Dam owners must keep bottom outlets clear, but silt and hardened deposits build up at depths where divers can work only briefly. They need a tracked dredging robot. A crane lowers it on one hook to the outlet's mouth; a pilot at the surface then drives it in along the concrete floor, breaks up the deposit and pumps it away. The tunnels are dark, turbid and narrow, and the robot will brush their walls. The water is fresh, at 2 to 25 °C.

The robot joins equipment that is already on site: a 44 mm umbilical with 3 kV three-phase power, a separate low-power pair and optical fibres, and a 120 m discharge hose with a DN100 PN16 flange, which ends 5 m above the reservoir. The slurry weighs up to 1.15 t/m³. Two robots are built a year.

| Need | Target or limit |
|---|---|
| Depth | 100 m, IP68 |
| Supply | 60 kW |
| Slurry flow | at least 70 m³/h |
| Reach ahead of the tracks, at floor level | at least 1.7 m |
| Width cleared from one stand | at least 2.25 m |
| Force at the cutting tool, out to 1.7 m | 5 kN push, 8 kN sideways |
| Heaviest tool | 150 kg |
| Travel speed | at least 0.25 m/s |
| Ground pressure | at most 25 kPa |
| Size, tool folded, without sling and trailing lines | 4.2 × 2.25 × 1.75 m |
| Mass in air | at most 3.5 t |
| Recovery pull along the floor | 20 kN |
| Pull of the discharge hose | 5 kN |
| Knock against a tunnel wall | 10 kN |
| Build cost | at most €300,000 each |

The designer's answer:

**What the slurry asks for**

At 100 m the slurry's extra weight costs 0.15 × 100 = 15 m of water. The 5 m above the reservoir cost 6 m, and friction in 120 m of DN100 hose about 11 m at 80 m³/h: 32 m in all. A pump at the surface can draw on only 10 m of atmosphere, so the pump rides on the robot. I choose one for 80 m³/h at 36 m of slurry. That leaves some 8 m for grid, bends and suction hose, and gives 2.8 m/s in the riser.

**One motor, then oil**

Two tracks, four arm joints, a cutter and a pump need power. Eight large electric drives would each need a sealed motor, a gearbox and dry electronics, and would have to survive stalls. One oil-filled 55 kW motor with a 100 cc piston pump feeds them all with 135 L/min at 210 bar, and relief valves take the stalls. The slurry pump uses 68 L/min and the cutter up to 65, so the cutter slows while the arm moves. I accept that in exchange for one motor within 60 kW.

At worst 30 kW turns to heat. The plate cooler and the wetted casings shed 1.15 kW/K, so the oil runs 26 K above the water: 51 °C in 25 °C water, against a warning at 60.

**An arm in a channel, not on the roof**

An arm on the roof would pivot about 1.47 m up. With the lengths chosen here it would then reach the floor only 1.34 m ahead of the tracks. I split the body instead. Two 8 mm walls, 520 mm apart, flank a channel, and the arm pivots 350 mm above the floor. Boom 800, stick 750 and a tilting head reach the floor about 1.9 m ahead of the tracks.

Pump, tanks and cooler sit in the channel behind the arm. The motor, valves and electronics ride on a rear platform.

**Holding the bow down**

The robot weighs about 20.7 kN in water. Belts 320 mm wide with 1,677 mm between axles give 20.7/(2 × 0.32 × 1.677) = 19 kPa. Without ballast it would weigh 20 kN, about 0.87 m ahead of the sprockets. That gives 17.3 kN·m against the cutter's lift, and at 1.7 m of reach the bow would lift at 17.3/3.59 = 4.8 kN, short of the 5 kN push. So four 10 kg steel plates are bolted to the outside of each wall, over the front outriggers. Their 80 kg weigh 0.68 kN in water, 1.6 m ahead of the sprockets, and bring the moment to 17.3 + 1.1 = 18.4 kN·m. Foam sits high to keep the robot upright. More of it would cost push at the cutter, so the four blocks end 890 mm or more above the floor.

**Each axis, need against supply**

- **Tracks:** a turn on the spot at a friction of 0.6 needs about 4.7 kN a belt. The 36:1 final drives give 2,200/0.178 = 12.4 kN, at 0.30 m/s.
- **Swing:** 8 kN at 1.99 m from the kingpin asks for 15.9 kN·m. Two 70/35 cylinders give 17.1 at the ends of ±35°, and 21.2 in the middle.
- **Boom:** lifting 150 kg at the tip, in air and with the cutter head still on, takes about 6.1 kN·m with the arm's own weight. The 80/50 cylinder gives at least 10.5.
- **Stick and tilt:** the same load asks about 3.2 kN·m of the stretched stick, whose cylinder pulls on an 83 mm lever there and gives 3.7. A 5 kN push at the tip asks 5 × 0.514 = 2.6 of the tilt, more than the heaviest tool does, and the tilt has 3.4.
- **Cutter:** 1,200 N·m at 120 rpm is about 8 kN at the outer teeth.
- **Camera pan and tilt:** 15 N·m moves a 1.3 kg camera with ease. Their self-locking gears hold it.

**Forks, pins and sleeves**

The lift cylinder pushes with 106 kN. Its base pin crosses a 220 mm fork, and unsupported it would bend at 52.8 kN × 95 mm/12,270 mm³ = 409 MPa. Sleeves carry the pin right up to the cylinder's eye, and bring that to about 70. Pins are 50 and 40 mm, 420 stainless tempered to 32 HRC; at the four pivots they run in grooved bronze bushes. Wiper seals lie below the bosses' faces, so nothing rubs them as a link enters its fork. Thrust washers are cut to suit each welded fork.

Boom sides are 20 mm thick. I estimate 250 MPa in them at 8 kN sideways, against a yield of 345 in plate this thick. Sweeps reverse that stress, so fatigue at the welds must be worked out before the boom is tested.

**Cutting without choking**

Five toothed blades turn ahead of a grid with 26 holes of 26 mm. The holes' area is 1.7 times that of the pipe. The blades' heels pass 3 mm over the grid and wipe it. If it still blinds, a vacuum relief valve lets in clear water, and a pressure sensor stops the pump. Grid and sprockets are 450 HB wear steel.

**Brushing the walls**

Four free-turning fender wheels stand out sideways past everything else. A 10 kN knock on a front wheel bends its 80 × 5 outrigger at 10 kN × 395 mm/32,900 mm³ = 120 MPa at the wall, before sill and gusset help.

**Made two at a time**

Two robots a year and €300,000 each rule out castings and moulds of our own. The structure is laser-cut S355 plate and sawn square tube, welded in a jig; plates slot round the cross beams to locate them. Forks are drilled and reamed through after welding, which takes out the weld's distortion. Bosses, bushes, pins and can parts are turned. Housings and rear cover are folded from 3 mm 5052 sheet, which saves weight up high. The manifold is milled from 6061, with all eight valves on one block. The dry electronics pod and the oil-filled junction can share tube, base and seals. Only the rope fairing on the cover is printed.

Final drives, belts, rollers, cylinders, pumps, valves, foam, connectors, lamps and cameras are bought.

**Hoses and leads**

Valve hoses run in pairs, with the sensor lead between them. Those of the arm follow the channel and cross each joint in a loop. The suction hose slides through a polished ring that swivels on the boom, so its arch pays out as the arm moves. The umbilical ends in a bend restrictor at the stern; the discharge hose bolts to a DN100 PN16 flange there and hangs on its own lug. Inside the cans, the leads from a lid to the parts below go about half a turn or more round the can, so that the lid lifts with its plugs still connected.

**Building and servicing it**

The frame comes first, then its ballast, slurry pump and lifting bridge, power unit, valves and tested cans. The arm is pinned from the frame outward. Fender wheels, track units, foam, housings, camera bar, guards and cover follow. The slurry pump lifts out once the cover, the bridge, its own pipes and hoses, and the arm's hoses and other lines above it are off. Grease tensions the belts; letting it out lets the idler slide back to change one.

**Check against the brief**

- **Depth, IP68:** to be tested. The foam is rated for 190 m.
- **Supply:** to be tested. 55 kW of shaft power and 1 kVA of instruments fit in 60 kW only if the motor is about 93% efficient; if it isn't, the oil pump's torque limiter must be set lower.
- **Slurry flow:** to be tested with slurry; the pump is rated for 80 m³/h.
- **Reach:** met, about 1.9 m.
- **Width cleared:** met, 2 × 1.99 × sin 35° = 2.28 m at the required reach.
- **Push of 5 kN:** not shown yet. At 1.7 m the bow lifts at 18.4/3.59 = 5.1 kN. The controller stops lowering the boom when the bow lifts. That is 2% to spare on an estimated weight, so the bow is to be weighed in water and the ballast made up to suit, with more plates on longer screws. A discharge hose that pulls its full 5 kN astern, 1.19 m up, would cut the push to (18.4 − 6.0)/3.59 = 3.5 kN; how to keep it slack during a full push is still open.
- **Sideways 8 kN:** missed on smooth concrete, where the belts slew at about 3 kN. The swing itself holds 8.6 kN at 1.7 m, but only 7.6 at full stretch and full swing, and the boom is to be tested. Belts alone would need 20.7 × 8/3 = 55 kN of weight in water, so the frame needs hydraulic props against the tunnel walls, still to be worked out; springs must draw them in when power or link fails, or the robot could not be towed out. They cost valves, hoses and room, so I ask the buyer: are they wanted, or will lighter sweeps do on smooth concrete, below 3 kN at a friction of 0.6 and less on slime?
- **Tool of 150 kg:** met on every joint.
- **Speed:** met, 0.30 m/s.
- **Ground pressure:** met, 19 kPa on average.
- **Size:** met, about 3.75 × 2.00 × 1.55 m, over cutter, fender wheels and beacon.
- **Mass:** 3.1 t by estimate, with the ballast; to be weighed.
- **Recovery pull:** the tow eye is 545 mm up, so the robot would rear only at (17.3 + 1.1)/0.545 = 34 kN; it slides first. The lug is to be pull-tested.
- **Hose pull:** about 8 MPa at the lug's root; the stern plate that carries the lug is to be tested.
- **Wall knock:** 120 MPa in the outrigger, against 355. The thin rim between two spokes is still to be calculated; the whole path is to be tested.
- **One hook:** the sling's pin stands over the estimated centre of mass, with a spare hole on either side for trim; the bridge is to be proof-loaded.
- **Dark, turbid water:** six lamps, two cameras and a scanning sonar; to be tried in silt.
- **Cost:** not costed, which must be done before release. Plate and tube work, shared can parts and the single power unit serve it.

One more weak spot: the joint ranges let the arm reach the camera bar, and the folded crown reach the lift cylinder. Stops that prevented this would cut useful range, so an interlock in the controller does it: from the cylinders' position sensors it works out where each link is, and stops any move 50 mm short of the robot itself. If a sensor is lost, the pilot has only his eye to keep that axis clear, and turbid water can defeat it. That hazard is open: the arm needs a second set of position sensors or another safe fallback, not yet in the model.

I haven't yet drawn the props in the model that follows. I won't release it before the buyer has answered on them; if they are wanted, they hold it up too.

design.py (build123d, millimetres) builds the pieces and their assembly, and ends with product, the parts list, where each made piece names the folder of its shop programs. Its other words: bodies: what moves as one, the first standing still; joins: how the copies of a body hold; joints: a tree, each at 0 in the pose drawn; loops: pins that close a linkage; couples: gears, screws, belts and cables; rolls: how it runs on the floor; cables: drawn only; order: each copy with the way it comes from, and how far; show: about six seconds of the product at work; along: threaded on before the wire is fixed; yearly: how many are made in a year; spec: the ratings, loads, sizes and flows of such a product; drives: what moves each axis; tools: tool points with their payload. Part 1 of 5:

FILE: design.py
"""A tracked dredging robot for dam outlets, 100 m deep. x is its right, y is forward."""

from functools import cache
from math import acos, atan2, cos, degrees, hypot, pi, radians, sin, tan
from types import SimpleNamespace as Sizes

from build123d import *


X, Y, Z = Vector(1, 0, 0), Vector(0, 1, 0), Vector(0, 0, 1)
BASE = (Align.CENTER, Align.CENTER, Align.MIN)
CUT = Mode.SUBTRACT
SIGNS = (1, -1)  # right, then left

# ---- Screws: pitch, tap drill and clearance hole by diameter
G3_8, G1_2, G3_4, G1, G3 = 16.662, 20.955, 26.441, 33.249, 87.884  # ISO 228 pipe threads
PITCH = {4: 0.7, 5: 0.8, 6: 1, 8: 1.25, 10: 1.5, 12: 1.75, 16: 2, 20: 2.5, 24: 3, G3_8: 1.337, G1_2: 1.814, G3_4: 1.814, G1: 2.309, G3: 2.309}
CORE = {4: 3.3, 5: 4.2, 6: 5, 8: 6.8, 10: 8.5, 12: 10.2, 16: 14, 20: 17.5, 24: 21, G3_8: 15, G1_2: 19, G3_4: 24.5, G1: 30.5}
CLEAR = {4: 4.5, 5: 5.5, 6: 6.6, 8: 9, 10: 11, 12: 13.5, 16: 17.5, 20: 22}

# ---- Frame: two walls, which flank the channel, on cross beams
WALL_X, WALL_T = 260, 8
WALL_OUT = WALL_X + WALL_T
WALL_OUTLINE = [(-1250, 620, 0), (-1230, 400, 20), (-1090, 200, 40), (540, 200, 40), (620, 270, 30), (690, 470, -40),
                (750, 540, 20), (800, 650, -30), (1050, 1120, 20), (265, 1308, 30), (-410, 1318, 20), (-430, 620, 0)]
WALL_WINDOW = (-975, 325, 170, 140)  # y, z, length, height: the way for the track drives' hoses
TRIM_L, TRIM_GRIP, TRIM_WALL = 460, 14, 1.5  # rubber on each wall's front edge, where hoses touch it in a swing
TRUNK_HOLE, TRUNK_HOLE_D = (800, 1060), 30
BEAM, BEAM_WALL, BEAM_Z, BEAM_YS = 100, 6, 230, (-575, 295)
BEAM_FLANGE, BEAM_FLANGE_T, BEAM_BOLTS = (200, 130), 15, (156, 70)
TUBE, TUBE_WALL = 80, 5  # the upper beams
FLOOR_Z, FLOOR_T = 620, 8  # the platform under the rear cover
FLOOR_TOP = FLOOR_Z + FLOOR_T
FLOOR_REAR, FLOOR_FRONT, FLOOR_SLOT = -1340, -430, (240, 560)
PANEL_X, PANEL_T, PANEL_TOP, PANEL_ENDS = 680, 10, 1150, (-1325, -450)
PANEL_WINDOWS = [(-990, 800, 240, 200), (-660, 800, 320, 200)]
CHEEK_X, CHEEK_FRONT = 225, -1110  # the stern cheeks
STERN_Y, STERN_T, STERN_TOP = -1128, 12, 1158
HOSE_AT, UMBILICAL_AT, RESTRICTOR_BOLTS = (40, 830), (-75, 1030), 76
SPOOL_HOLE_D = 136
RISER_EYE, EYE_HOLE_D, EYE_T = (-1215, 1190), 40, 20  # the lug that stands through the cover carries the discharge hose
STAY_HOLE, STAY_HOLE_D = (-1170, 1085), 22  # for the wire of the hose's grip
TOW_EYE = (-1290, 545)
EARTH_AT, LUG_T, LUG_H, EARTH_THREAD = (-170, 1090), 2, 24, (8, 14)
BALLAST, BALLAST_T, BALLAST_PLATES, BALLAST_AT, BALLAST_BOLTS = (200, 320), 20, 4, (620, 800), (140, 240)  # outside each wall, over the front outrigger: it holds the bow down
LIFT_BEAM_YS, LIFT_BEAM_Z = (-345, 100), 1130
BRIDGE_PLATE, BRIDGE_PLATE_T, BRIDGE_PAD_T, BRIDGE_BOLTS = (170, 100), 10, 12, 124  # the lifting bridge unbolts, and the slurry pump lifts out
LIFT_Y, LIFT_Z, LIFT_STEP, LIFT_RAIL_T, LIFT_HALF = -70, 1250, 110, 15, 47  # the pin stands over the centre of mass
SLING_D, SLING_EYE, SLING_L = 34, 54, 1080

# ---- Tracks: 320 x 86 x 52 rubber belts
TRACK_X, BELT_W, LINK, LINKS, TEETH = 550, 320, 86, 52, 13
PITCH_R = TEETH * LINK / (2 * pi)
WHEELBASE = (LINKS - TEETH) * LINK / 2
BELT_R, CARCASS, GROUSER = 168, 26, 21
AXLE_Z = BELT_R + CARCASS + GROUSER
SPROCKET_Y = -975
IDLER_Y = SPROCKET_Y + WHEELBASE
SPROCKET_T, SPROCKET_TIP, SPROCKET_BOLT_R = 25, 190, 118
HUB_D, DRIVE_D, DRIVE_BOLT_R = 200, 150, 94
ROLLER_L, SHIM, SHIM_T, INNER_T, OUTER_T = 200, 50, 2, 20, 10
TRACK_GAP = ROLLER_L + SHIM_T  # between a track beam's two plates: a roller goes in free, and shims fill what paint and welding leave
INNER_X = TRACK_X - ROLLER_L / 2 - INNER_T
OUTER_X = INNER_X + INNER_T + TRACK_GAP
TRACK_BOTTOM, TRACK_TOP = 80, 305
ROLLER_D, ROLLER_STEP, ROLLER_Y = 130, 280, -140
ROLLERS = [*[(ROLLER_Y + k * ROLLER_STEP, AXLE_Z - BELT_R + ROLLER_D / 2) for k in range(-2, 3)], (ROLLER_Y, AXLE_Z + BELT_R - ROLLER_D / 2)]
WEB_L, WEB_T, WEB_Z, WEB_YS = 500, 10, 283, (ROLLER_Y - 350, ROLLER_Y + 350)
TAIL_RIB, TRACK_RIB_T, TAIL_RIB_Y, TAIL_RIB_OFF = (460, 50), 12, -710, 127  # above and below the axle, from the final drive to the cross beam
NOSE_RIB, NOSE_RIB_Y, NOSE_RIB_OFF = (660, 45), 430, 45  # above and below the idler's slot, on the outer plate
IDLER_BACK, IDLER_AHEAD = 80, 20  # the idler slides back to pass a stone or shed its belt, and ahead as the belt wears
SHOE, SHOE_T, SHOE_PLAY = (60, 50), 25, 1
IDLER_L, FORK_ARM, FORK_ARM_T, FORK_BACK, FORK_BACK_T, FORK_BACK_RISE = 174, (190, 60), 12, 80, 25, 8
BULKHEAD_Y, BULKHEAD_T, BULKHEAD_BOTTOM = 10, 20, 150
ADJUSTER_L, ADJUSTER_BODY_L, GREASE_AT = IDLER_Y - FORK_ARM[0] - FORK_BACK_T - BULKHEAD_Y, 390, 360
ANODE, ANODE_BOLTS, ANODE_Z, ANODE_YS = (300, 60, 25), 200, 215, (-430, 150)

# ---- Fender wheels
FENDER_X, FENDER_YS, FENDER_Z = 663, (-1030, 705), 475
RIM_R, RIM_D, RIM_WALL = 325, 25, 3
SPOKE_W, SPIDER_T, SPOKE_ANGLE = 22, 12, 32
FENDER_HUB_D, FENDER_HUB_L, FENDER_HUB_Z = 80, 76, 460
AXLE_D, AXLE_PLAY, AXLE_HEAD = 55, 0.4, (76, 8)  # half of the play goes as the bushes are pressed in and swell
FENDER_BUSH = (AXLE_D, 63, 30, 76, 3)  # bore, seat, length, flange, its thickness
OUTRIGGER_END = FENDER_X + 45
GUSSET, GUSSET_T = (300, 300), 8
AXLE_THREAD, AXLE_SPIGOT, CRUSH_D = (20, 48), (40, 12), 50  # the spigot sits in the crush tube; drawn up to 110 kN, the shoulder stays shut to 17 kN at the rim

# ---- Arm. Places on a link are (along it, across it) from its first pin
SWING_Y, SWING_Z, SWING_REACH = 630, 350, 200
BOOM_L, STICK_L = 800, 750
BOOM_POSE, STICK_POSE, TOOL_POSE = 60, -85, -50  # each against the link before it
BIG_PIN, PIN, PIN_PLAY = 50, 40, 0.05  # f7; each welded fork is drilled and reamed through in one clamping
PIN_STUB, PIN_TIP, PIN_SLOT, PULLER = 16, 2, 8.5, (12, 24)  # the thread draws a pin that has rusted in
KEEPER, KEEPER_T, KEEPER_BITE, KEEPER_HOLES = (30, 80), 8, 7, (17, 25)
WIDE_IN, WIDE_T = 110, 20  # half the gap, and the plate: swing bracket and post cheeks
LINK_IN, LINK_T = 82, 20  # post plates, boom and tool mount: one plate of a fork alone bears the cutter's side force
STICK_IN, STICK_T = 65, 10
WIDE, MID, SLIM = WIDE_IN + WIDE_T, LINK_IN + LINK_T, STICK_IN + STICK_T
PRESS, BOSS_PLAY = 0.09, 0.4  # of a bush in its seat; of a boss in a laser-cut hole
BIG_BUSH, BUSH = (BIG_PIN + PRESS, 60, 50), (PIN + PRESS, 50, 45)  # bore, seat, length; the bore closes to size as the bush is pressed in
THRUST_T, THRUST_PLAY, END_FLOAT = 3, 0.5, 0.5  # the thrust washers are cut from 2 to 5 mm sheet to suit the welded fork, which may be 2 mm off
BIG_BOSS, BOSS = [(d, 2 * (inner - THRUST_T) - END_FLOAT) for d, inner in ((90, WIDE_IN), (80, LINK_IN))]  # diameter, length
BUSH_SUNK, BOSS_LEDGE, PIN_SEAL_T = 5, 2, 4  # a lip seal lies over each bush, below the boss's face, and runs on the pin
GREASE_WAY, GREASE_WAYS = (4, 1.5), 3  # grooves along a bush
EYE_W, EYE_GAP, SLEEVE_WALL = 60, 62, 12.5
LOBE_R = 50
SWING_EAR, SWING_BASE = 150, -620
POST_WEB_Y, POST_WEB_W, POST_WEB_Z = 70, 290, (-160, 110)
LIFT_BASE, LIFT_ROD = (275, -130), (590, -70)
STICK_BASE, STICK_ROD = (190, 150), (-130, 75)
TILT_BASE, TILT_ROD = (145, 31), (-126, 34)  # the barrel swings midway between the stick's top and its belly
SKIN_T = 8  # back and belly plates
BOOM_SKIN, BOOM_SKIN_VS, BOOM_END_T = (75, 635), (38, -20), 15
STICK_TOP, STICK_TOP_V, STICK_TOP_W, STICK_TOP_R = (-180, 490), 132, 158, 20
STICK_BELLY, STICK_BELLY_V = (40, 710), -46  # from boss to boss
STICK_WINDOW = (265, -5, 110, 46)
GUIDE, GUIDE_RIM, GUIDE_T, LINER_T = (70, 106), 10, 8, 2  # out from the link, and across it
BOOM_GUIDES, STICK_GUIDE = ((420, 3), (520, -3)), (450, 50)
# The suction hose slides through a polished ring, which swivels on the boom's left and so stays square to it
SWIVEL_AT, SWIVEL_ANGLE, SWIVEL_LUG, SWIVEL_LUG_T = (715, -130), -111, ((745, -25), (655, -30)), 25
SWIVEL_BUSH, SWIVEL_PLAY, SWIVEL_HEAD, SWIVEL_SLOT, SWIVEL_THREAD = (32, 40, SWIVEL_LUG_T, 50, 3), 0.2, (50, 16), (16.2, 12), (12, 20)
HOSE_RING, SWIVEL_WASHER = (140, 16), (44, 13.5, 4)  # bore and bar; DIN 440 M12
# Each piston bottoms on its cushion just past its joint's range, before any steel meets: the stroke ends are the stops
CYLINDER = dict(bore=63, rod=35, tube=76, closed=495, stroke=265, eye=35, neck=48, pin=PIN)
TILT_CYLINDER = dict(CYLINDER, closed=505, stroke=205)
SWING_CYLINDER = dict(CYLINDER, bore=70, tube=82, closed=533, stroke=175)
LIFT_CYLINDER = dict(bore=80, rod=50, tube=95, closed=474, stroke=225, eye=45, neck=52, pin=BIG_PIN)  # from -21 to 76 degrees
CYLINDER_CAP, PISTON, GLAND, PORT_BLOCK = 14, 40, 48, (80, 30, 50)
BAR_PRESSURE = 210

# ---- Cutter head, along its axis from the wrist
CUTTER_OFF = 170
MOTOR_PLATE_Z, MOTOR_PLATE_T, MOTOR_PLATE_D = 75, 20, 296
SAE_B_PILOT, SAE_B_R = 101.6, 63.5
SHROUD_D, SHROUD_WALL, SHROUD_L, OUTLET_Z, OUTLET_X = 273, 6, 167, 178, 112
GRID_Z, GRID_T, GRID_D, GRID_SCREW_R, GRID_HOLE_D, GRID_RINGS = 250, 12, 258, 41, 26, ((66, 10), (104, 16))
GRID_LUGS, GRID_LUG_W, NOTCH_PLAY, NOTCH_DEPTH = 6, 30, 0.4, 12.5  # one lug alone bears a stall on a stone, at 150 MPa; the notches' floors back the rim
SHAFT_HEX, SHAFT_PLAY, HUB_PILOT = 50, 0.15, 51
OUTLET_LEAN = 30  # toward the wrist, which keeps the hose above the teeth at any digging angle
CROWN_Z, CROWN_HUB_D, CROWN_HUB_L, CROWN_CAP = 275, 90, 100, (66, 15)
LOCK_WASHER = (25.4, 17, 3.4)  # a wedge-locking pair, as the cutter turns both ways
BLADES, BLADE_T, RING, RING_T = 5, 20, (280, 238), 20  # the ring runs outside the grid's holes
WIPER_R = 52  # from here out the blades' heels pass 3 mm over the grid, and wipe it
BLADE_EDGE = [(122, 285), (122, 340), (104, 398), (66, 444), (26, 448)]  # radius, z: a tooth sits on each facet
TOOTH_W, TOOL_TIP, PICK_STUD, PICK_FLATS, PICK_HEX_L, PICK_POINT = 28, 485, 50, 30, 25, 25

# ---- Slurry line, DN100 with PN16 flanges
PIPE_D, PIPE_WALL, ELBOW_R, NIPPLE_L = 114.3, 6, 102, 63
PIPE_BORE = 102
FLANGE_D, FLANGE_T, FLANGE_BOLT_R, FLANGE_HOLE_D, GASKET_T, GASKET_SET = 220, 20, 90, 18, 3, 2.5
TAIL_L, TAIL_COLLAR, TAIL_D, TAIL_BORE, TAIL_GROOVES, TAIL_GROOVE = 120, (114, 40), 104, 92, (62, 92), (100, 10)
TAIL_NECK_Z, TAIL_NECK = 29, 8  # the clamp's rim hooks in here, behind the locking collar, as in EN 14420-2
HOSE_D, HOSE_CLAMP, CLAMP_RIM = 120, (134, 88), 6
PUMP_Y, PUMP_Z, PUMP_INLET, PUMP_OUTLET, PUMP_FOOT, PUMP_BOLTS = -305, 530, 155, (130, 255), 228, (300, 140)
BED_L, BED_T = 240, 12
TEE_L, BRANCH_D, BRANCH_WALL, BRANCH_L, BRANCH_LEAN = 210, 88.9, 5.6, 98, 40  # DN100 x DN80; the branch leans to the right
HALF_ELBOW_R, HALF_ELBOW_LEAN = 152, 15  # lifts the suction hose into its arch, toward the boom's left
RELIEF_NIPPLE_L, RELIEF_THREAD_L, RELIEF_D, RELIEF_BODY_L, RELIEF_L, RELIEF_BOSS = 50, 30, 115, 105, 165, (58, 64)
SENSOR_L, SENSOR_THREAD_L = 80, 14

# ---- Hydraulics
MOTOR_AT, MOTOR_HEIGHT, MOTOR_L, MOTOR_FEET, PAD_T = (465, -1015), 180, 550, ((-120, 80), (120, 80), (-120, 470), (120, 470)), 10
ROTOR_D, ROTOR_ZS = 170, (120, 430)
SAE_C_PILOT, SAE_C_SQUARE, SPLINE = 127, 114.5, (28, 48)
OIL_INLET, OIL_OUTLET = (-203, 55), (-128, 215)  # on the pump: across it, and back from its flange
OUTLET_BOSS, SAE_1_BOLTS, SAE_1_THREAD = (70, 100, 70), (26.2, 52.4), (10, 24)  # SAE 1 inch code 61 flange, ISO 6162-1
OUTLET_SPACER, OUTLET_RING, OUTLET_RECESS = (80, 24, 70), (26, 3.5), (33, 2.7)  # it stands the filter clear of the pump's body
FILTER_HEAD, FILTER_H = (90, 100, 90), 300
TANK_Y, TANK_Z, TANK_FOOT_T, TANK_GAP = 60, 940, 12, 10
COMPENSATOR, RESERVOIR = Sizes(d=150, length=380, bolts=(240, 170)), Sizes(d=230, length=400, bolts=(300, 270))
GEAR_TANK_AT = (-620, 500)  # under the platform, on the right wall
COOLER, COOLER_AT, COOLER_BOLTS, COOLER_PLATES, COOLER_HEADS = (130, 290, 460), (90, 690), (496, 100), 9, (100, 30)  # on the left wall, in open water
LANE, LANE_Z = 20, 785  # the arm's four pairs of hoses run side by side through a bracket on the right wall
BRACKET_AT, BRACKET_FOOT, BRACKET_T, BRACKET_HOLE_D, BRACKET_SCREWS = (150, 285), (90, 50), 4, 110, 56
MANIFOLD_AT, MANIFOLD, MANIFOLD_BOLTS = (-250, -780), (110, 460, 110), (86, 288)
# ISO 4401 valve faces, seen from above. work: ports A and B; feeds: P and T, each with the lean of its drilling
SIZE_03 = Sizes(name="Valve", pitch=48, body=(66, 46, 50), coil=(44, 105), screw=5, grip=22, screw_l=30, way=7, port=G3_8, adaptor="Hose adaptor", spread=14, hose=16, stack=0,
                screws=[(-21.5, -15.5), (-21.5, 15.5), (19, -16.25), (19, 16.25)], work=[(-8.8, 0), (8.7, 0)], feeds=[(0, -10.4, 10), (0, 10.4, -10)])
SIZE_05 = Sizes(name="Large valve", pitch=72, body=(100, 70, 75), coil=(60, 146), screw=6, grip=30, screw_l=90, way=11, port=G1_2, adaptor="Large adaptor", spread=18, hose=21, stack=50,
                screws=[(-27, -23), (-27, 23), (27, -23), (27, 23)], work=[(-10.3, 1.6), (10.3, 1.6)], feeds=[(0, 16.7, 10), (-23.8, -9.5, 0)])
FACES = [SIZE_03, SIZE_03, SIZE_05, SIZE_03, SIZE_03, SIZE_03, SIZE_03, SIZE_05]  # tracks, slurry pump, swing, boom, stick, tilt, cutter
STATIONS = [((sum(f.pitch for f in FACES[:k]) - sum(f.pitch for f in FACES[k + 1:])) / 2, face) for k, face in enumerate(FACES)]
PORTS_Z, FEED_L = 70, 80
GALLERY_X, GALLERY_Z, GALLERY_D, PORT_DEPTH = 20, 28, 24, 16  # ports to ISO 1179-1, which seal on milled faces
VALVE_THREAD_L, FOOT_THREAD, ADAPTOR_L, ELBOW_ADAPTOR_L, RETURN_LEAN = 12, (10, 20), 30, 40, 60

# ---- The dry pod and the oil-filled junction can, which share their pieces
CANS_AT = ((-540, -640), (-540, -1180))
CAN_D, CAN_BORE, CAN_SEAT, CAN_SEAT_L, CAN_L, CAN_SCREW_R, CAN_SCREWS = 274, 246, 250, 30, 240, 131, 8
CAP_T, SPIGOT_L, SPIGOT_PLAY = 14, 26, 0.1
O_RING, O_GROOVE, O_GROOVE_ZS = (243, 4), (243.6, 4.8), (8, 18)
CAN_BOLTS, INSULATOR_D, INSULATOR_T = 140, 240, 10
JACK_THREADS, CAN_SCREW_L, BONDING_WASHER = 4, 35, (11, 6.4, 0.7)  # the screws still hold when the seals leave the bore
LID_FITTINGS = {"Socket": (16, 50), "Mains socket": (20, 55), "Power socket": (50, 115), "Depth sensor": (16, 70), "Vent valve": (16, 25)}  # stem, height
POWER_BODY, POWER_FLANGE, POWER_SCREW_R, POWER_THREAD = 66, (92, 8), 39, (6, 14)  # the power sockets are flanged; the others are threaded
POD_FITTINGS, POD_PORT_R = [*["Socket"] * 4, "Mains socket", "Socket", "Socket", "Depth sensor", "Vent valve"], 88
POD_PORTS = [(POD_PORT_R * cos(2 * pi * k / len(POD_FITTINGS)), POD_PORT_R * sin(2 * pi * k / len(POD_FITTINGS)), name) for k, name in enumerate(POD_FITTINGS)]
JUNCTION_PORTS = [(-48, 48, "Power socket"), (48, -48, "Power socket"), (-70, -40, "Mains socket"), (40, 70, "Socket"), (90, 20, "Vent valve")]
OIL_PORT = (-10, -85, G3_8)  # fills the junction can, and leads to its compensator
SENSOR_BOX, SENSOR_BOX_AT, SENSOR_BOX_BOLTS, SENSOR_PITCH = (110, 220, 60), (-560, -910), 120, (50, 30)
BOARD, BOARD_T, BOARD_HOLES, BOARD_HOLE_D, SPACER_L = (160, 110), 1.6, (146, 96), 4.3, 45
BOARD_PLUGS = {"supply": (-62, 22), "bus": (62, -22), "sensors": (10, -42), "coils 1": (-12, 36), "coils 2": (40, 36)}
CONVERTER, CONVERTER_SCREWS, TRANSFORMER, TERMINALS = (110, 80, 34), 96, (210, 110), ((0, -70), (-70, 20))

# ---- Yellow housings, on their inside faces
SHEET_T, SHEET_R = 3, 6
HOUSING_X, HOUSING_REAR, HOUSING_Z = 258, -430, 1342
SHOULDER_X, SHOULDER_ANGLE, SHOULDER_L = 590, 40, 200
SIDE_ANGLE, SIDE_L, SKIRT_R = 75, 600, 50
SIDE_BOW = [(460, 555), (940, 48)]  # y, and how far down the side
CREASE_Y, NOSE_ANGLE, NOSE_L, NOSE_X, BOW_ANGLE, BOW_L = 270, 13.5, 845, 615, 108, 400
SEAM, RELIEF, GROMMET_LIP = 0.4, 9, 2
RIB_T, RIB_YS, FRONT_RIB_Y, FRONT_RIB_TOP = 20, (-400, 255), 745, 1220  # front faces
RIB_SIDE, FRONT_RIB_SIDE, RIB_BOLT_ZS = 540, 230, (700, 930, 1160)
TOP_SCREW_XS, SIDE_SCREW_DEPTHS, FRONT_SCREW_DEPTH = (320, 530), (90, 470), 120
TIE_RODS, TIE_ROD_L, FOAM_GAP = ((350, 1100), (560, 1040)), 1200, 14
FOAM_BOTTOMS = (890, 970)  # rear and front: high, to keep the robot upright, and no more than leaves the bow heavy enough to feed the cutter
LAMP_STAND_AT, STAND, STAND_T = (440, 700), (64, 50, 110, 90), 5  # x, down the nose; width, foot, height, top
LAMP_LEAD_AT, LAMP_LEAD_D = 615, 26  # the lamp's plug passes, and a slit grommet then closes the hole

# ---- Rear cover and guards
COVER_Z, COVER_FRONT, COVER_REAR, COVER_HEM = 1162, -436, -1338, 962
COVER_X = PANEL_X + PANEL_T
COVER_RAKE, COVER_LIP, COVER_NOTCH, COVER_SLOT = 69, 30, (430, 50), (-1205, 110, 190)
COVER_SCREW_YS, COVER_SCREW_Z = (-1250, -880, -510), 1060
RAIL_D, RAIL_L, RAIL_DOWN = 16, 1340, 9  # along the cover's rear edge, level with its top
MARKER, MARKER_X, MARKER_Y, MARKER_SCREWS = (400, 66, 15), 400, -1265, 300
RIDGE, RIDGE_Y, RIDGE_SCREWS = (120, 200, 36), -1105, (-25, 25)
GUARD_T, GUARD_R, GUARD_REAR, GUARD_L, GUARD_ZS = 6, 10, -1420, 270, (710, 958)
GUARD_SCREW_Y, GUARD_SCREW_ZS, GUARD_CORNER = -1240, (760, 910), 60

# ---- Camera bar
BAR_Y, BAR_Z, BAR_PITCH, BAR_HALF, BAR_SPLAY, POST_L, BAR_BEND = 1870, 1283, 10, 580, 6, 1080, 70
BAR_D, BAR_WALL = 33.7, 4.5
SADDLE, SADDLE_GAP, SADDLE_SCREWS = (80, 34, 20), 1, 56  # along the screws, high, along the tube
SADDLE_TOP = SADDLE[1] + SADDLE_GAP
CLAMP_ATS = (955, 1045)  # along each post from the crossbar
FOOT_X, FOOT_W, FOOT_T, FOOT_R, FOOT_L, FOOT_BOTTOM, FOOT_BOLTS = 685, 124, 10, 20, 200, 925, (80, (950, 995))
LAMP_XS, CAMERA_X, SONAR_X, PAN_X = (-293, -56, 350, 438), -188, 497, -495
LAMP, CAMERA, PAD = (72, 120), (70, 150), (30, 80, 22)
ACTUATOR_D, ACTUATOR_L, OUTPUT_D, OUTPUT_T, OUTPUT_SCREWS = 100, 110, 116, 12, 96
YOKE_D, YOKE_T, YOKE_X, YOKE_DROP = 170, 5, 100, 130
BEACON_BASE, BEACON_GRIP = (120, 32), 10
SOCKET_D, SOCKET_L, ACTUATOR_SOCKETS = 16, 18, (45, 85)  # each unit has a keyed socket for its lead


# ======== Helpers ========


def facing(x, y, z, way, across=None):
    """A place whose z axis points along way."""
    return Plane((x, y, z), x_dir=across, z_dir=way).location


def lengthwise(x):
    """For a plate sketched in (y, z), from x toward the right."""
    return Plane.YZ.offset(x).location


def crosswise(y):
    """For a plate sketched in (x, z), from y toward the rear."""
    return Plane.XZ.offset(-y).location


def pair(frame, inner, t):
    """Two plates of thickness t, with their inner faces at +-inner along the frame's z."""
    return [frame * Pos(0, 0, inner), frame * Pos(0, 0, -inner - t)]


def ends(frame, half):
    """Two places at +-half along the frame's z, both looking outward."""
    return [frame * Pos(0, 0, half), frame * Rot(180, 0, 0) * Pos(0, 0, half)]


def corners(length, width):
    return [(a * length / 2, b * width / 2) for a in SIGNS for b in SIGNS]


def circle_of(radius, count, start=0.5):
    return [(radius * cos(2 * pi * (k + start) / count), radius * sin(2 * pi * (k + start) / count)) for k in range(count)]


def straight(first, second):
    """The ends of the line that runs from one circle (x, y, r) to the next, with both on its left."""
    (x0, y0, r0), (x1, y1, r1) = first, second
    a = atan2(y1 - y0, x1 - x0) - acos((r0 - r1) / hypot(x1 - x0, y1 - y0))
    return Vector(x0 + r0 * cos(a), y0 + r0 * sin(a)), Vector(x1 + r1 * cos(a), y1 + r1 * sin(a))


def lobes(circles):
    """The face whose outline runs anticlockwise round circles (x, y, r): r = 0 is a corner, a negative r a hollow."""
    lines, edges = [straight(*both) for both in zip(circles, circles[1:] + circles[:1])], []
    for (start, end), (following, _) in zip(lines, lines[1:] + lines[:1]):
        edges.append(Edge.make_line(start, end))
        if (following - end).length > 1e-6:
            edges.append(Edge.make_tangent_arc(end, end - start, following))
    return Face(Wire(edges))


def pierce(d, points):
    """Round holes in the sketch at hand."""
    with Locations(*points):
        Circle(d / 2, mode=CUT)


def window(x, y, length, height, r=25):
    with Locations((x, y)):
        RectangleRounded(length, height, r, mode=CUT)


def pin_hole(at, d, keeper_angle):
    """A pin's hole and the two M8 threads of its keeper plate, in the sketch at hand."""
    pierce(d, [at])
    pierce(8, [Pos(*at) * Rot(0, 0, keeper_angle) * Pos(d / 2 - KEEPER_BITE + KEEPER_HOLES[0], s * KEEPER_HOLES[1]) for s in SIGNS])


def barrel(d, z0, z1, mode=Mode.ADD):
    """A cylinder on the z axis of the part at hand."""
    with Locations((0, 0, z0)):
        Cylinder(d / 2, z1 - z0, align=BASE, mode=mode)


def block(size, x, y, z, mode=Mode.ADD):
    with Locations((x, y, z)):
        Box(*size, align=BASE, mode=mode)


def hexagon(flats, z0, z1, mode=Mode.ADD):
    with BuildSketch(Plane.XY.offset(z0)) as head:
        RegularPolygon(flats / 2, 6, major_radius=False)
    extrude(head.sketch, z1 - z0, mode=mode)


def turn(profile, mode=Mode.ADD):
    """Revolves the points (radius, z) about z, into the part at hand."""
    revolve(Plane.XZ * Face(Wire.make_polygon(profile)), Axis.Z, mode=mode)


def bore(d, depth, places):
    """Flat-bottomed holes that go in against each place's z."""
    with Locations(*places):
        Cylinder(d / 2, depth, align=(Align.CENTER, Align.CENTER, Align.MAX), mode=CUT)


def drill(d, depth, places):
    """Blind holes that end in the drill's point."""
    with BuildPart(mode=Mode.PRIVATE) as hole:
        turn([(0, 0), (0, -depth - d / 2 / tan(radians(59))), (d / 2, -depth), (d / 2, 0)])
    with Locations(*places):
        add(hole.part, mode=CUT)


def tap(d, depth, places):
    """Blind threads, drilled three pitches deeper."""
    drill(CORE[d], depth + 3 * PITCH[d], places)
    bore(d, depth, places)


def setback(angle, r=SHEET_R):
    """From the end of a bend to the corner that its inside faces would make."""
    return r * tan(radians(abs(angle)) / 2)


def panel(plane, outline, t, holes=(), d=0):
    """A flat of sheet metal, t thick above its plane; outline is a list of corners or a face."""
    with BuildSketch(plane) as flat:
        add(Face(Wire.make_polygon(outline)) if isinstance(outline, list) else outline)
        if holes:
            pierce(d, holes)
    extrude(flat.sketch, t, dir=plane.z_dir)


def bend(plane, a, b, angle, t, r):
    """A bend on the left of the edge from a to b, upward if angle is positive. Gives the next flat's plane: x along the edge from a, y outward."""
    a, b = plane.from_local_coords(a), plane.from_local_coords(b)
    up, along = plane.z_dir, (b - a).normalized()
    hinge = Axis(a + up * (t + r), along) if angle > 0 else Axis(a - up * r, -along)
    revolve(Face(Wire.make_polygon([a, b, b + up * t, a + up * t])), hinge, abs(angle))
    return Plane(hinge.position + (a - hinge.position).rotate(Axis((0, 0, 0), hinge.direction), abs(angle)), along, up.rotate(Axis((0, 0, 0), along), angle))


def oblong(x0, x1, y0, y1):
    return [(x0, y0), (x1, y0), (x1, y1), (x0, y1)]


def flat_bar(length, width, t):
    with BuildPart() as bar:
        Box(length, width, t, align=BASE)
    return bar.part


def disc(d, hole_d, t, bolts=(), bolt_d=0):
    with BuildPart() as plate:
        with BuildSketch():
            Circle(d / 2)
            if hole_d:
                Circle(hole_d / 2, mode=CUT)
            if bolts:
                pierce(bolt_d, bolts)
        extrude(amount=t)
    return plate.part


def box_tube(size, wall, length, bolts_at=()):
    """Square tube from z = 0, with holes across it along y for crush tubes."""
    with BuildPart() as tube:
        with BuildSketch():
            RectangleRounded(size, size, 2 * wall)
            RectangleRounded(size - 2 * wall, size - 2 * wall, wall, mode=CUT)
        extrude(amount=length)
        if bolts_at:
            bore(CRUSH_D, size, [facing(0, size / 2, z, Y) for z in bolts_at])
    return tube.part


def turned(profile):
    with BuildPart() as piece:
        turn(profile)
    return piece.part


def ring_profile(d, hole_d, length, edge=1):
    """A plain ring with chamfers at the mouths of its bore."""
    r, h = d / 2, hole_d / 2
    return [(h + edge, 0), (r, 0), (r, length), (h + edge, length), (h, length - edge), (h, edge)]


def bush_profile(hole_d, seat_d, length, flange_d, flange_t):
    """A flanged bush: its flange above z = 0, its pressed shank below, with lead-ins."""
    h, r, f = hole_d / 2, (seat_d + PRESS) / 2, flange_d / 2
    return [(h + 0.5, -length), (r - 0.5, -length), (r, 1.5 - length), (r, 0), (f, 0), (f, flange_t), (h + 0.5, flange_t), (h, flange_t - 0.5), (h, 0.5 - length)]


# ======== Frames of reference ========

ORIGIN = Location()
MIDDLE = lengthwise(0)
ALONG_X = Rot(0, 90, 0)
POST = Pos(0, SWING_Y, SWING_Z)
POST_SIDE = POST * MIDDLE
BOOM = POST_SIDE * Pos(SWING_REACH, 0) * Rot(0, 0, BOOM_POSE)
STICK = BOOM * Pos(BOOM_L, 0) * Rot(0, 0, STICK_POSE)
TOOL = STICK * Pos(STICK_L, 0) * Rot(0, 0, TOOL_POSE)
CUTTER = TOOL * Pos(0, CUTTER_OFF) * Rot(0, 90, 0)  # z toward the tip, x to the left
PUMP = Pos(0, PUMP_Y, PUMP_Z)
BAR = Pos(0, BAR_Y, BAR_Z) * Rot(BAR_PITCH, 0, 0)

# Each pin: the frame of its fork, its place there, half the fork's outer width, its diameter, the side of its keeper
PINS = {
    "king": (POST, (0, 0), WIDE, BIG_PIN, -90),
    "foot": (POST_SIDE, (SWING_REACH, 0), WIDE, BIG_PIN, 180),
    "lift base": (POST_SIDE, LIFT_BASE, WIDE, BIG_PIN, 170),
    "right swing base": (POST, (SWING_EAR, SWING_BASE), MID, PIN, 0),
    "left swing base": (POST, (-SWING_EAR, SWING_BASE), MID, PIN, 180),
    "right swing rod": (POST, (SWING_EAR, 0), MID, PIN, 0),
    "left swing rod": (POST, (-SWING_EAR, 0), MID, PIN, 180),
    "elbow": (BOOM, (BOOM_L, 0), MID, PIN, 180),
    "lift rod": (BOOM, LIFT_ROD, MID, BIG_PIN, 90),
    "stick base": (BOOM, STICK_BASE, MID, PIN, -60),
    "wrist": (TOOL, (0, 0), MID, PIN, 90),
    "tilt rod": (TOOL, TILT_ROD, MID, PIN, 45),
    "stick rod": (STICK, STICK_ROD, SLIM, PIN, 90),
    "tilt base": (STICK, TILT_BASE, SLIM, PIN, 90),
    "sling": (MIDDLE, (LIFT_Y, LIFT_Z), LIFT_HALF, PIN, -90),
}


def pin_frame(name):
    frame, at, *_ = PINS[name]
    return frame * Pos(*at)


def pin_holes(*names):
    for name in names:
        _, at, _, d, angle = PINS[name]
        pin_hole(at, d, angle)


# ======== Frame ========

BRACKET_POINTS = [(s * BRACKET_SCREWS / 2, -BRACKET_FOOT[1] / 2) for s in SIGNS]
BRIDGE_POINTS = [(s * BRIDGE_BOLTS / 2, 0) for s in SIGNS]
BALLAST_POINTS = [(BALLAST_AT[0] + a, BALLAST_AT[1] + b) for a, b in corners(*BALLAST_BOLTS)]
BRIDGE_ENDS = [Pos(y, LIFT_BEAM_Z) * Rot(0, 0, angle) for y, angle in zip(LIFT_BEAM_YS, (90, 0))]  # in a wall's plane
WALL_MOUNTS = [((TANK_Y, TANK_Z), COMPENSATOR.bolts), ((TANK_Y, TANK_Z), RESERVOIR.bolts), (GEAR_TANK_AT, COMPENSATOR.bolts), (COOLER_AT, COOLER_BOLTS)]


def make_wall():
    with BuildPart() as wall:
        with BuildSketch():
            add(lobes(WALL_OUTLINE))
            window(*WALL_WINDOW)
            for y in BEAM_YS:
                window(y, BEAM_Z, BEAM + BOSS_PLAY, BEAM + BOSS_PLAY, 2 * BEAM_WALL)
            with Locations((FENDER_YS[0], FLOOR_Z - TUBE)):
                Rectangle(TUBE + 1, 2 * TUBE, align=(Align.CENTER, Align.MIN), mode=CUT)
            pierce(CLEAR[10], [(y - RIB_T / 2, z) for y in (*RIB_YS, FRONT_RIB_Y) for z in RIB_BOLT_ZS])
            pierce(TRUNK_HOLE_D, [TRUNK_HOLE])
            pierce(10, BALLAST_POINTS)
            pierce(CLEAR[16], [end * Pos(*p) for end in BRIDGE_ENDS for p in BRIDGE_POINTS])
            pierce(8, [(y + a, z + b) for (y, z), bolts in WALL_MOUNTS for a, b in corners(*bolts)] + [(BRACKET_AT[1] - b, LANE_Z + a) for a, b in BRACKET_POINTS])
        extrude(amount=WALL_T)
    return wall.part


def make_edge_trim():
    """Grips the edge of a plate that lies on its -x side."""
    half = WALL_T / 2 + TRIM_WALL
    with BuildPart() as trim:
        with BuildSketch():
            add(lobes([(-TRIM_GRIP, -half, 0), (TRIM_WALL, 0, half), (-TRIM_GRIP, half, 0)]))
            Rectangle(TRIM_GRIP, WALL_T, align=(Align.MAX, Align.CENTER), mode=CUT)
        extrude(amount=TRIM_L / 2, both=True)
    return trim.part


def make_ballast_plate():
    """Light enough to lift by hand; their number is made up once the bow has been weighed in water."""
    with BuildPart() as plate:
        with BuildSketch():
            RectangleRounded(*BALLAST, 10)
            pierce(CLEAR[10], corners(*BALLAST_BOLTS))
        extrude(amount=BALLAST_T)
    return plate.part


CROSS_BEAM_L = 2 * (INNER_X - BEAM_FLANGE_T)
OUTRIGGER_L = OUTRIGGER_END - WALL_OUT
REAR_BEAM_BOLTS, OUTRIGGER_BOLTS = [OUTRIGGER_END + s * FENDER_X for s in SIGNS], [FENDER_X - WALL_OUT]


def make_cross_beam():
    return box_tube(BEAM, BEAM_WALL, CROSS_BEAM_L)


def make_beam_flange():
    with BuildPart() as flange:
        with BuildSketch():
            RectangleRounded(*BEAM_FLANGE, 12)
            pierce(CLEAR[16], corners(*BEAM_BOLTS))
            Circle(20, mode=CUT)  # floods the beam
        extrude(amount=BEAM_FLANGE_T)
    return flange.part


def make_rear_beam():
    return box_tube(TUBE, TUBE_WALL, 2 * OUTRIGGER_END, REAR_BEAM_BOLTS)


def make_outrigger():
    return box_tube(TUBE, TUBE_WALL, OUTRIGGER_L, OUTRIGGER_BOLTS)


def make_sill():
    """Along a wall from floor bearer to outrigger: it takes a knock on a front fender to the platform and, by its post, to the cross beam"""
    return box_tube(TUBE, TUBE_WALL, FENDER_YS[1] - FLOOR_FRONT - TUBE)


def make_sill_post():
    return box_tube(TUBE, TUBE_WALL, FLOOR_Z - TUBE - BEAM_Z - BEAM / 2)


def make_gusset():
    """Lies over the corner between outrigger and sill"""
    out, back = GUSSET
    with BuildPart() as gusset:
        with BuildSketch():
            Polygon((0, 0), (0, -back), (TUBE / 4, -back), (out, -TUBE / 4), (out, 0), align=None)
        extrude(amount=GUSSET_T)
    return gusset.part


def make_crush_tube():
    """Through both walls of a beam; its lower end takes a fender axle's spigot."""
    with BuildPart() as tube:
        barrel(CRUSH_D, 0, TUBE)
        barrel(CLEAR[AXLE_THREAD[0]], 0, TUBE, CUT)
        drill(AXLE_SPIGOT[0], AXLE_SPIGOT[1] + 2, [Rot(180, 0, 0)])
    return tube.part


def make_floor_bearer():
    return box_tube(TUBE, TUBE_WALL, COVER_X - WALL_OUT)


BRIDGE_HALF = WALL_X - BRIDGE_PLATE_T


def make_lift_beam():
    return box_tube(TUBE, TUBE_WALL, 2 * BRIDGE_HALF)


def bridge_plate(t, hole_d):
    with BuildPart() as plate:
        with BuildSketch():
            RectangleRounded(*BRIDGE_PLATE, 12)
            pierce(hole_d, BRIDGE_POINTS)
        extrude(amount=t)
    return plate.part


def make_bridge_plate():
    return bridge_plate(BRIDGE_PLATE_T, CLEAR[16])


def make_bridge_pad():
    return bridge_plate(BRIDGE_PAD_T, 16)


MOTOR_BOLTS = [(MOTOR_AT[0] + x, MOTOR_AT[1] + y) for x, y in MOTOR_FEET]
MANIFOLD_FEET = [(MANIFOLD_AT[0] + x, MANIFOLD_AT[1] + y) for x, y in corners(*MANIFOLD_BOLTS)]
CAN_FEET = [(a + x, b + y) for a, b in CANS_AT for x, y in corners(CAN_BOLTS, CAN_BOLTS)]
SENSOR_BOX_FEET = [(SENSOR_BOX_AT[0], SENSOR_BOX_AT[1] + s * SENSOR_BOX_BOLTS / 2) for s in SIGNS]
FLANGE_BOLTS = circle_of(FLANGE_BOLT_R, 8)


def make_platform():
    with BuildPart() as floor:
        with BuildSketch():
            with Locations((0, FLOOR_REAR)):
                RectangleRounded(2 * COVER_X, FLOOR_FRONT - FLOOR_REAR, 10, align=(Align.CENTER, Align.MIN))
            window(0, FLOOR_FRONT, FLOOR_SLOT[0], 2 * FLOOR_SLOT[1])
            pierce(CLEAR[16], MOTOR_BOLTS)
            pierce(CLEAR[AXLE_THREAD[0]], [(s * FENDER_X, FENDER_YS[0]) for s in SIGNS])
            pierce(CLEAR[10], MANIFOLD_FEET + CAN_FEET + SENSOR_BOX_FEET)
        extrude(amount=FLOOR_T)
    return floor.part


GUARD_SCREWS = [(GUARD_SCREW_Y, z) for z in GUARD_SCREW_ZS]


def make_side_panel():
    with BuildPart() as side:
        with BuildSketch():
            Polygon(*oblong(*PANEL_ENDS, FLOOR_TOP, PANEL_TOP), align=None)
            for opening in PANEL_WINDOWS:
                window(*opening)
            pierce(8, [(y, COVER_SCREW_Z) for y in COVER_SCREW_YS])
            pierce(10, GUARD_SCREWS)
        extrude(amount=PANEL_T)
    return side.part


def make_stern_cheek():
    with BuildPart() as cheek:
        with BuildSketch():
            add(lobes([(PANEL_ENDS[0], FLOOR_TOP, 0), (CHEEK_FRONT, FLOOR_TOP, 0), (CHEEK_FRONT, STERN_TOP, 0), (PANEL_ENDS[0] + 30, STERN_TOP - 30, 30)]))
            pierce(10, GUARD_SCREWS)
        extrude(amount=PANEL_T)
    return cheek.part


RESTRICTOR_SCREWS = corners(RESTRICTOR_BOLTS, RESTRICTOR_BOLTS)


def make_stern_plate():
    with BuildPart() as stern:
        with BuildSketch():
            Polygon(*oblong(-CHEEK_X, CHEEK_X, FLOOR_TOP, STERN_TOP), align=None)
            pierce(SPOOL_HOLE_D, [HOSE_AT])
            pierce(16, [Pos(*HOSE_AT) * Pos(*p) for p in FLANGE_BOLTS])
            pierce(50, [UMBILICAL_AT])
            pierce(EARTH_THREAD[0], [EARTH_AT])
            pierce(10, [Pos(*UMBILICAL_AT) * Pos(*p) for p in RESTRICTOR_SCREWS])
        extrude(amount=STERN_T)
    return stern.part


def make_riser_lug():
    root = STERN_Y - STERN_T
    with BuildPart() as lug:
        with BuildSketch():
            add(lobes([(root, 1000, 0), (root, STERN_TOP, 0), (*RISER_EYE, LOBE_R)]))
            pierce(EYE_HOLE_D, [RISER_EYE])
            pierce(STAY_HOLE_D, [STAY_HOLE])
        extrude(amount=EYE_T)
    return lug.part


def make_tow_lug():
    """Behind the rear beam and under the platform, welded to both"""
    root = FENDER_YS[0] - TUBE / 2
    with BuildPart() as lug:
        with BuildSketch():
            add(lobes([(root, FLOOR_Z - TUBE + 2 * TUBE_WALL, 0), (root, FLOOR_Z, 0), (TOW_EYE[0] + LOBE_R, FLOOR_Z, 0), (*TOW_EYE, LOBE_R)]))
            pierce(EYE_HOLE_D, [TOW_EYE])
        extrude(amount=EYE_T)
    return lug.part


def make_lift_rail():
    """Three holes let the sling be moved to trim the robot for a heavier or lighter tool."""
    rear, front, foot = LIFT_BEAM_YS[0] - TUBE / 2, LIFT_BEAM_YS[1] + TUBE / 2, LIFT_BEAM_Z + TUBE / 2
    with BuildPart() as rail:
        with BuildSketch():
            add(lobes([(rear, foot, 0), (front, foot, 0), (LIFT_Y + LIFT_STEP, LIFT_Z, 60), (LIFT_Y - LIFT_STEP, LIFT_Z, 60), (rear + 20, foot + 50, 20)]))
            for k in (-1, 0, 1):
                pin_hole((LIFT_Y + k * LIFT_STEP, LIFT_Z), PIN, PINS["sling"][4])
        extrude(amount=LIFT_RAIL_T)
    return rail.part


BRACKET_ROOT = BEAM_YS[1] + BEAM / 2 - SWING_Y


def make_swing_bracket():
    """A strip from wall to wall, with a tongue for the kingpin."""
    strip, nose, root = BRACKET_ROOT + 100, 65, 35
    with BuildPart() as bracket:
        with BuildSketch():
            add(lobes([(-WALL_X, BRACKET_ROOT, 0), (WALL_X, BRACKET_ROOT, 0), (WALL_X, strip, 0), (nose + root, strip + root, -root),
                       (0, 0, nose), (-nose - root, strip + root, -root), (-WALL_X, strip, 0)]))
            pin_holes("king")
        extrude(amount=WIDE_T)
    return bracket.part


def make_swing_web():
    return flat_bar(170, 2 * WIDE_IN, WIDE_T)


def make_swing_anchor():
    with BuildPart() as anchor:
        with BuildSketch():
            with Locations((0, SWING_BASE)):
                Rectangle(2 * WALL_X, 120)
            pin_holes("right swing base", "left swing base")
        extrude(amount=LINK_T)
    return anchor.part


def make_pump_bed():
    with BuildPart() as bed:
        with BuildSketch():
            Rectangle(2 * WALL_X, BED_L)
            pierce(CLEAR[16], corners(*PUMP_BOLTS))
        extrude(amount=BED_T)
    return bed.part


def make_sling():
    """An endless round sling, drawn taut as the crane holds it."""
    r = (SLING_EYE + SLING_D) / 2
    middle = (SLING_L + SLING_EYE - PIN) / 2 - 0.1
    with BuildPart() as sling:
        with BuildSketch(mode=Mode.PRIVATE) as loop:
            with Locations((0, middle)):
                SlotCenterToCenter(SLING_L, 2 * r, rotation=90)
        with BuildSketch(Plane.XZ.offset(-middle)):
            with Locations((r, 0)):
                Circle(SLING_D / 2)
        sweep(path=loop.wire())
    return sling.part


# ======== Tracks ========


def belt_station(s):
    """The place s along the pitch line from the top of the sprocket, rearward; its y points out of the belt, from the axles' line."""
    arc = pi * PITCH_R
    if s < arc:
        return Rot(0, 0, degrees(s / PITCH_R))
    if s < arc + WHEELBASE:
        return Pos(s - arc, 0) * Rot(0, 0, 180)
    if s < 2 * arc + WHEELBASE:
        return Pos(WHEELBASE, 0) * Rot(0, 0, degrees((s - WHEELBASE) / PITCH_R))
    return Pos(LINKS * LINK - s, 0)


def make_belt():
    tread, cores = BELT_R + CARCASS, [belt_station((k + 0.5) * LINK) for k in range(LINKS)]
    with BuildPart() as belt:
        with BuildSketch():
            with Locations((WHEELBASE / 2, 0)):
                SlotCenterToCenter(WHEELBASE, 2 * tread)
                SlotCenterToCenter(WHEELBASE, 2 * BELT_R, mode=CUT)
            with Locations(*cores):
                Polygon((-22, tread - 5), (22, tread - 5), (13, AXLE_Z), (-13, AXLE_Z), align=None)  # grousers
        extrude(amount=BELT_W / 2, both=True)
        with BuildSketch(Plane.XY.offset(24), Plane.XY.offset(-46)):
            with Locations(*cores):
                Polygon((-9, BELT_R - 26), (9, BELT_R - 26), (20, BELT_R + 5), (-20, BELT_R + 5), align=None)  # guide lugs
        extrude(amount=22)
        with BuildSketch():
            with Locations(*[belt_station(k * LINK) * Pos(0, BELT_R + CARCASS / 2) for k in range(LINKS)]):
                Rectangle(42, CARCASS + 8)  # holes for the sprocket's teeth
        extrude(amount=17, both=True, mode=CUT)
    return belt.part


SPROCKET_BOLTS, DRIVE_BOLTS = circle_of(SPROCKET_BOLT_R, 8), circle_of(DRIVE_BOLT_R, 8)


def make_sprocket():
    with BuildPart() as sprocket:
        with BuildSketch():
            Circle(BELT_R)
            with PolarLocations(0, TEETH, 90):
                add(lobes([(BELT_R - 6, -20, 0), (SPROCKET_TIP - 9, 0, 9), (BELT_R - 6, 20, 0)]))
            Circle((HUB_D + BOSS_PLAY) / 2, mode=CUT)
            pierce(CLEAR[12], SPROCKET_BOLTS)
        extrude(amount=SPROCKET_T)
    return sprocket.part

def track_plate(tail):
    """What both plates of a track beam share, in the sketch at hand: outline, rollers' holes, idler's slot, tail at the rear."""
    top_roller = ROLLERS[-1]
    add(lobes([*tail, (IDLER_Y - 130, TRACK_BOTTOM + 20, 20), (IDLER_Y + 25, AXLE_Z, 65), (IDLER_Y - 130, TRACK_TOP - 20, 20),
               (top_roller[0] + 100, TRACK_TOP + 40, -40), (*top_roller, 35), (top_roller[0] - 100, TRACK_TOP + 40, -40)]))
    pierce(CLEAR[16], ROLLERS)
    window(IDLER_Y + (IDLER_AHEAD - IDLER_BACK) / 2, AXLE_Z, IDLER_BACK + SHOE[0] + IDLER_AHEAD, SHOE[1] + SHOE_PLAY, 4)


BEAM_BOLT_POINTS = [(y + a, BEAM_Z + b) for y in BEAM_YS for a, b in corners(*BEAM_BOLTS)]
ANODE_POINTS = [(y + s * ANODE_BOLTS / 2, ANODE_Z) for y in ANODE_YS for s in SIGNS]


def make_inner_track_plate():
    with BuildPart() as plate:
        with BuildSketch():
            tail_r, rise = AXLE_Z - TRACK_BOTTOM, TAIL_RIB_Y + TAIL_RIB[0] / 2
            track_plate([(rise + 110, TRACK_TOP + 60, -60), (rise, AXLE_Z + tail_r - 60, 60), (SPROCKET_Y, AXLE_Z, tail_r)])
            pierce(DRIVE_D + BOSS_PLAY, [(SPROCKET_Y, AXLE_Z)])
            pierce(CLEAR[12], [(SPROCKET_Y + a, AXLE_Z + b) for a, b in DRIVE_BOLTS])
            pierce(16, BEAM_BOLT_POINTS)
        extrude(amount=INNER_T)
    return plate.part


def make_outer_track_plate():
    rear = ROLLERS[0][0] - 20
    with BuildPart() as plate:
        with BuildSketch():
            track_plate([(rear, TRACK_TOP - 30, 30), (rear, TRACK_BOTTOM + 30, 30)])
            pierce(10, ANODE_POINTS)
            window(BULKHEAD_Y + GREASE_AT, AXLE_Z, 70, 50, 15)  # for the grease gun
        extrude(amount=OUTER_T)
    return plate.part


def make_track_web():
    return flat_bar(TRACK_GAP, WEB_L, WEB_T)


def make_idler_shoe():
    with BuildPart() as shoe:
        with BuildSketch():
            RectangleRounded(*SHOE, 5)
            Circle(CLEAR[16] / 2, mode=CUT)
        extrude(amount=SHOE_T)
    return shoe.part


def track_rib(length, wide):
    half = length / 2
    with BuildPart() as stiffener:
        with BuildSketch():
            Polygon((-half, 0), (half, 0), (half, 15), (half - 60, wide), (60 - half, wide), (-half, 15), align=None)
        extrude(amount=TRACK_RIB_T)
    return stiffener.part


def make_tail_rib():
    """Takes the belt's pull, which stands off the inner plate, from the final drive to the cross beam."""
    return track_rib(*TAIL_RIB)


def make_nose_rib():
    """Takes the idler's side thrust in a skid turn back to where web and rollers tie the two plates."""
    return track_rib(*NOSE_RIB)


def make_roller_shim():
    with BuildPart() as shim:
        with BuildSketch():
            Rectangle(SHIM, SHIM)
            with Locations((SHIM / 2, 0)):
                SlotCenterToCenter(SHIM, CLEAR[16], mode=CUT)
        extrude(amount=SHIM_T)
    return shim.part


def make_bulkhead():
    """The adjuster bears on it; the bolt is at the origin."""
    middle = OUTER_X - TRACK_GAP / 2 - TRACK_X
    with BuildPart() as plate:
        with BuildSketch():
            Polygon(*oblong(BULKHEAD_BOTTOM - AXLE_Z, WEB_Z - AXLE_Z, middle - TRACK_GAP / 2, middle + TRACK_GAP / 2), align=None)
            Circle(CLEAR[16] / 2, mode=CUT)
        extrude(amount=BULKHEAD_T)
    return plate.part


def make_fork_arm():
    length, half = FORK_ARM[0], FORK_ARM[1] / 2
    with BuildPart() as arm:
        with BuildSketch():
            add(lobes([(-length, -half, 0), (0, 0, half), (-length, half, 0)]))
            Circle(CLEAR[16] / 2, mode=CUT)
        extrude(amount=FORK_ARM_T)
    return arm.part


def make_fork_back():
    """It stands high enough to pass over the front roller."""
    with BuildPart() as back:
        with BuildSketch():
            with Locations((FORK_BACK_RISE, 0)):
                Rectangle(FORK_BACK, IDLER_L + 2 * FORK_ARM_T)
            Circle(CLEAR[16] / 2, mode=CUT)
        extrude(amount=FORK_BACK_T)
    return back.part


ADJUSTER_FOOT, ADJUSTER_TIP, ADJUSTER_ROD_L = facing(0, 0, 0, -Z), Pos(0, 0, ADJUSTER_L), 200


def make_adjuster_body():
    with BuildPart() as body:
        turn([(0, 0), (55, 0), (55, 15), (51, 15), (51, 315), (55, 315), (55, 330), (35, 330), (35, ADJUSTER_BODY_L), (0, ADJUSTER_BODY_L)])
        with Locations(Pos(0, 0, GREASE_AT) * ALONG_X):
            hexagon(19, 0, 70)  # grease valve
        barrel(50, ADJUSTER_L - ADJUSTER_ROD_L - IDLER_BACK, ADJUSTER_BODY_L, CUT)
        bore(16, 30, [ADJUSTER_FOOT])
    return body.part


def make_adjuster_rod():
    with BuildPart() as rod:
        barrel(49.9, ADJUSTER_L - ADJUSTER_ROD_L, ADJUSTER_L)
        bore(16, 30, [ADJUSTER_TIP])
    return rod.part


DRIVE_CASE_HOLES = [facing(x, y, -ROLLER_L / 2, -Z) for x, y in DRIVE_BOLTS]
DRIVE_HUB_HOLES = [Pos(x, y, -SPROCKET_T / 2) for x, y in SPROCKET_BOLTS]
DRIVE_END = -235


def make_drive_case():
    """Piston motor, brake and spindle of the final drive; z points outboard from the belt's middle."""
    face = -ROLLER_L / 2
    with BuildPart() as case:
        barrel(DRIVE_D - 10, DRIVE_END, face)
        barrel(DRIVE_D, face - 30, face)
        barrel(2 * DRIVE_BOLT_R + 30, face, face + 22)
        barrel(120, face, 70)
        bore(12, 22, DRIVE_CASE_HOLES)
    return case.part


def make_drive_hub():
    """The planetary hub, which turns on the spindle."""
    face, seat = -ROLLER_L / 2 + 22.5, -SPROCKET_T / 2
    with BuildPart() as hub:
        turn([(60.05, face), (HUB_D / 2, face), (HUB_D / 2, seat - 22), (134, seat - 22), (134, seat), (HUB_D / 2, seat), (HUB_D / 2, 12), (92, 18),
              (92, 110), (76, 126), (0, 126), (0, 70.5), (60.05, 70.5)])
        bore(12, 22, DRIVE_HUB_HOLES)
    return hub.part


def track_axle(length):
    """The fixed shaft of a roller or an idler, with its seal collars."""
    with BuildPart() as axle:
        barrel(40, -length / 2, length / 2)
        with Locations(*ends(ORIGIN, length / 2)):
            barrel(60, -9.5, 0)
        bore(16, 36, ends(ORIGIN, length / 2))
    return axle.part


def wheel_profile(half):
    """Mirrors the outside of half a track wheel, and closes it along the shaft."""
    half = [*half, (20.05, half[-1][1])]
    return half + [(r, -z) for r, z in reversed(half)]


def make_roller():
    return turned(wheel_profile([(34, 46), (ROLLER_D / 2, 52), (ROLLER_D / 2, 86), (ROLLER_D / 2 - 4, 90)]))


def make_idler():
    return turned(wheel_profile([(BELT_R, 20), (BELT_R - 22, 20), (BELT_R - 30, 10), (70, 12), (50, 40), (45, IDLER_L / 2 - 10)]))


def make_anode():
    with BuildPart() as anode:
        with BuildSketch():
            SlotOverall(*ANODE[:2])
        extrude(amount=ANODE[2], taper=10)
        bore(CLEAR[10], ANODE[2], [Pos(s * ANODE_BOLTS / 2, 0, ANODE[2]) for s in SIGNS])
    return anode.part


# ======== Fender wheels ========


def make_fender_rim():
    """Rolled from one tube and butt-welded shut; the weld is not drawn"""
    with BuildPart() as rim:
        with BuildSketch(Plane.XZ):
            with Locations((RIM_R, 0)):
                Circle(RIM_D / 2)
                Circle(RIM_D / 2 - RIM_WALL, mode=CUT)
        revolve(axis=Axis.Z)
    return rim.part


def make_fender_spider():
    reach = RIM_R - RIM_D / 2 - 0.1
    with BuildPart() as spider:
        with BuildSketch():
            Rectangle(2 * RIM_R, SPOKE_W)
            Rectangle(SPOKE_W, 2 * RIM_R)
            Circle(FENDER_HUB_D / 2 + 18)
            Circle(reach, mode=Mode.INTERSECT)
            Circle((FENDER_HUB_D + BOSS_PLAY) / 2, mode=CUT)
        extrude(amount=SPIDER_T)
    return spider.part


FENDER_HUB_PROFILE = ring_profile(FENDER_HUB_D, FENDER_BUSH[1], FENDER_HUB_L)
FENDER_AXLE_L = FENDER_HUB_L + 2 * FENDER_BUSH[4] + 1.5
FENDER_AXLE_PROFILE = [(0, -FENDER_AXLE_L - AXLE_HEAD[1]), (AXLE_HEAD[0] / 2 - 1, -FENDER_AXLE_L - AXLE_HEAD[1]), (AXLE_HEAD[0] / 2, 1 - FENDER_AXLE_L - AXLE_HEAD[1]),
                       (AXLE_HEAD[0] / 2, -FENDER_AXLE_L), ((AXLE_D - AXLE_PLAY) / 2, -FENDER_AXLE_L), ((AXLE_D - AXLE_PLAY) / 2, -0.5),
                       ((AXLE_D - AXLE_PLAY) / 2 - 0.5, 0), (AXLE_SPIGOT[0] / 2 - 0.1, 0), (AXLE_SPIGOT[0] / 2 - 0.1, AXLE_SPIGOT[1] - 1),
                       (AXLE_SPIGOT[0] / 2 - 1.1, AXLE_SPIGOT[1]), (0, AXLE_SPIGOT[1])]


def make_fender_hub():
    return turned(FENDER_HUB_PROFILE)


def make_fender_bush():
    return turned(bush_profile(*FENDER_BUSH))


def make_fender_axle():
    with BuildPart() as axle:
        turn(FENDER_AXLE_PROFILE)
        tap(*AXLE_THREAD, [Pos(0, 0, AXLE_SPIGOT[1])])
    return axle.part


# ======== Arm ========


def pin_profile(d, half, stock=0):
    r, tip = (d - PIN_PLAY) / 2, -2 * half - PIN_TIP
    return [(0, tip), (r - 1, tip), (r + stock, tip + 2 * (1 + stock)), (r + stock, PIN_STUB - 1 - stock), (r - 1, PIN_STUB), (0, PIN_STUB)]


def pin(d, half):
    """A pin for a fork 2 x half wide. z = 0 is the fork's outer face, where the keeper plate enters its slot."""
    with BuildPart() as piece:
        turn(pin_profile(d, half))
        block((2 * KEEPER_BITE, d, PIN_SLOT), d / 2, 0, 0, CUT)
        tap(*PULLER, [Pos(0, 0, PIN_STUB)])
    return piece.part
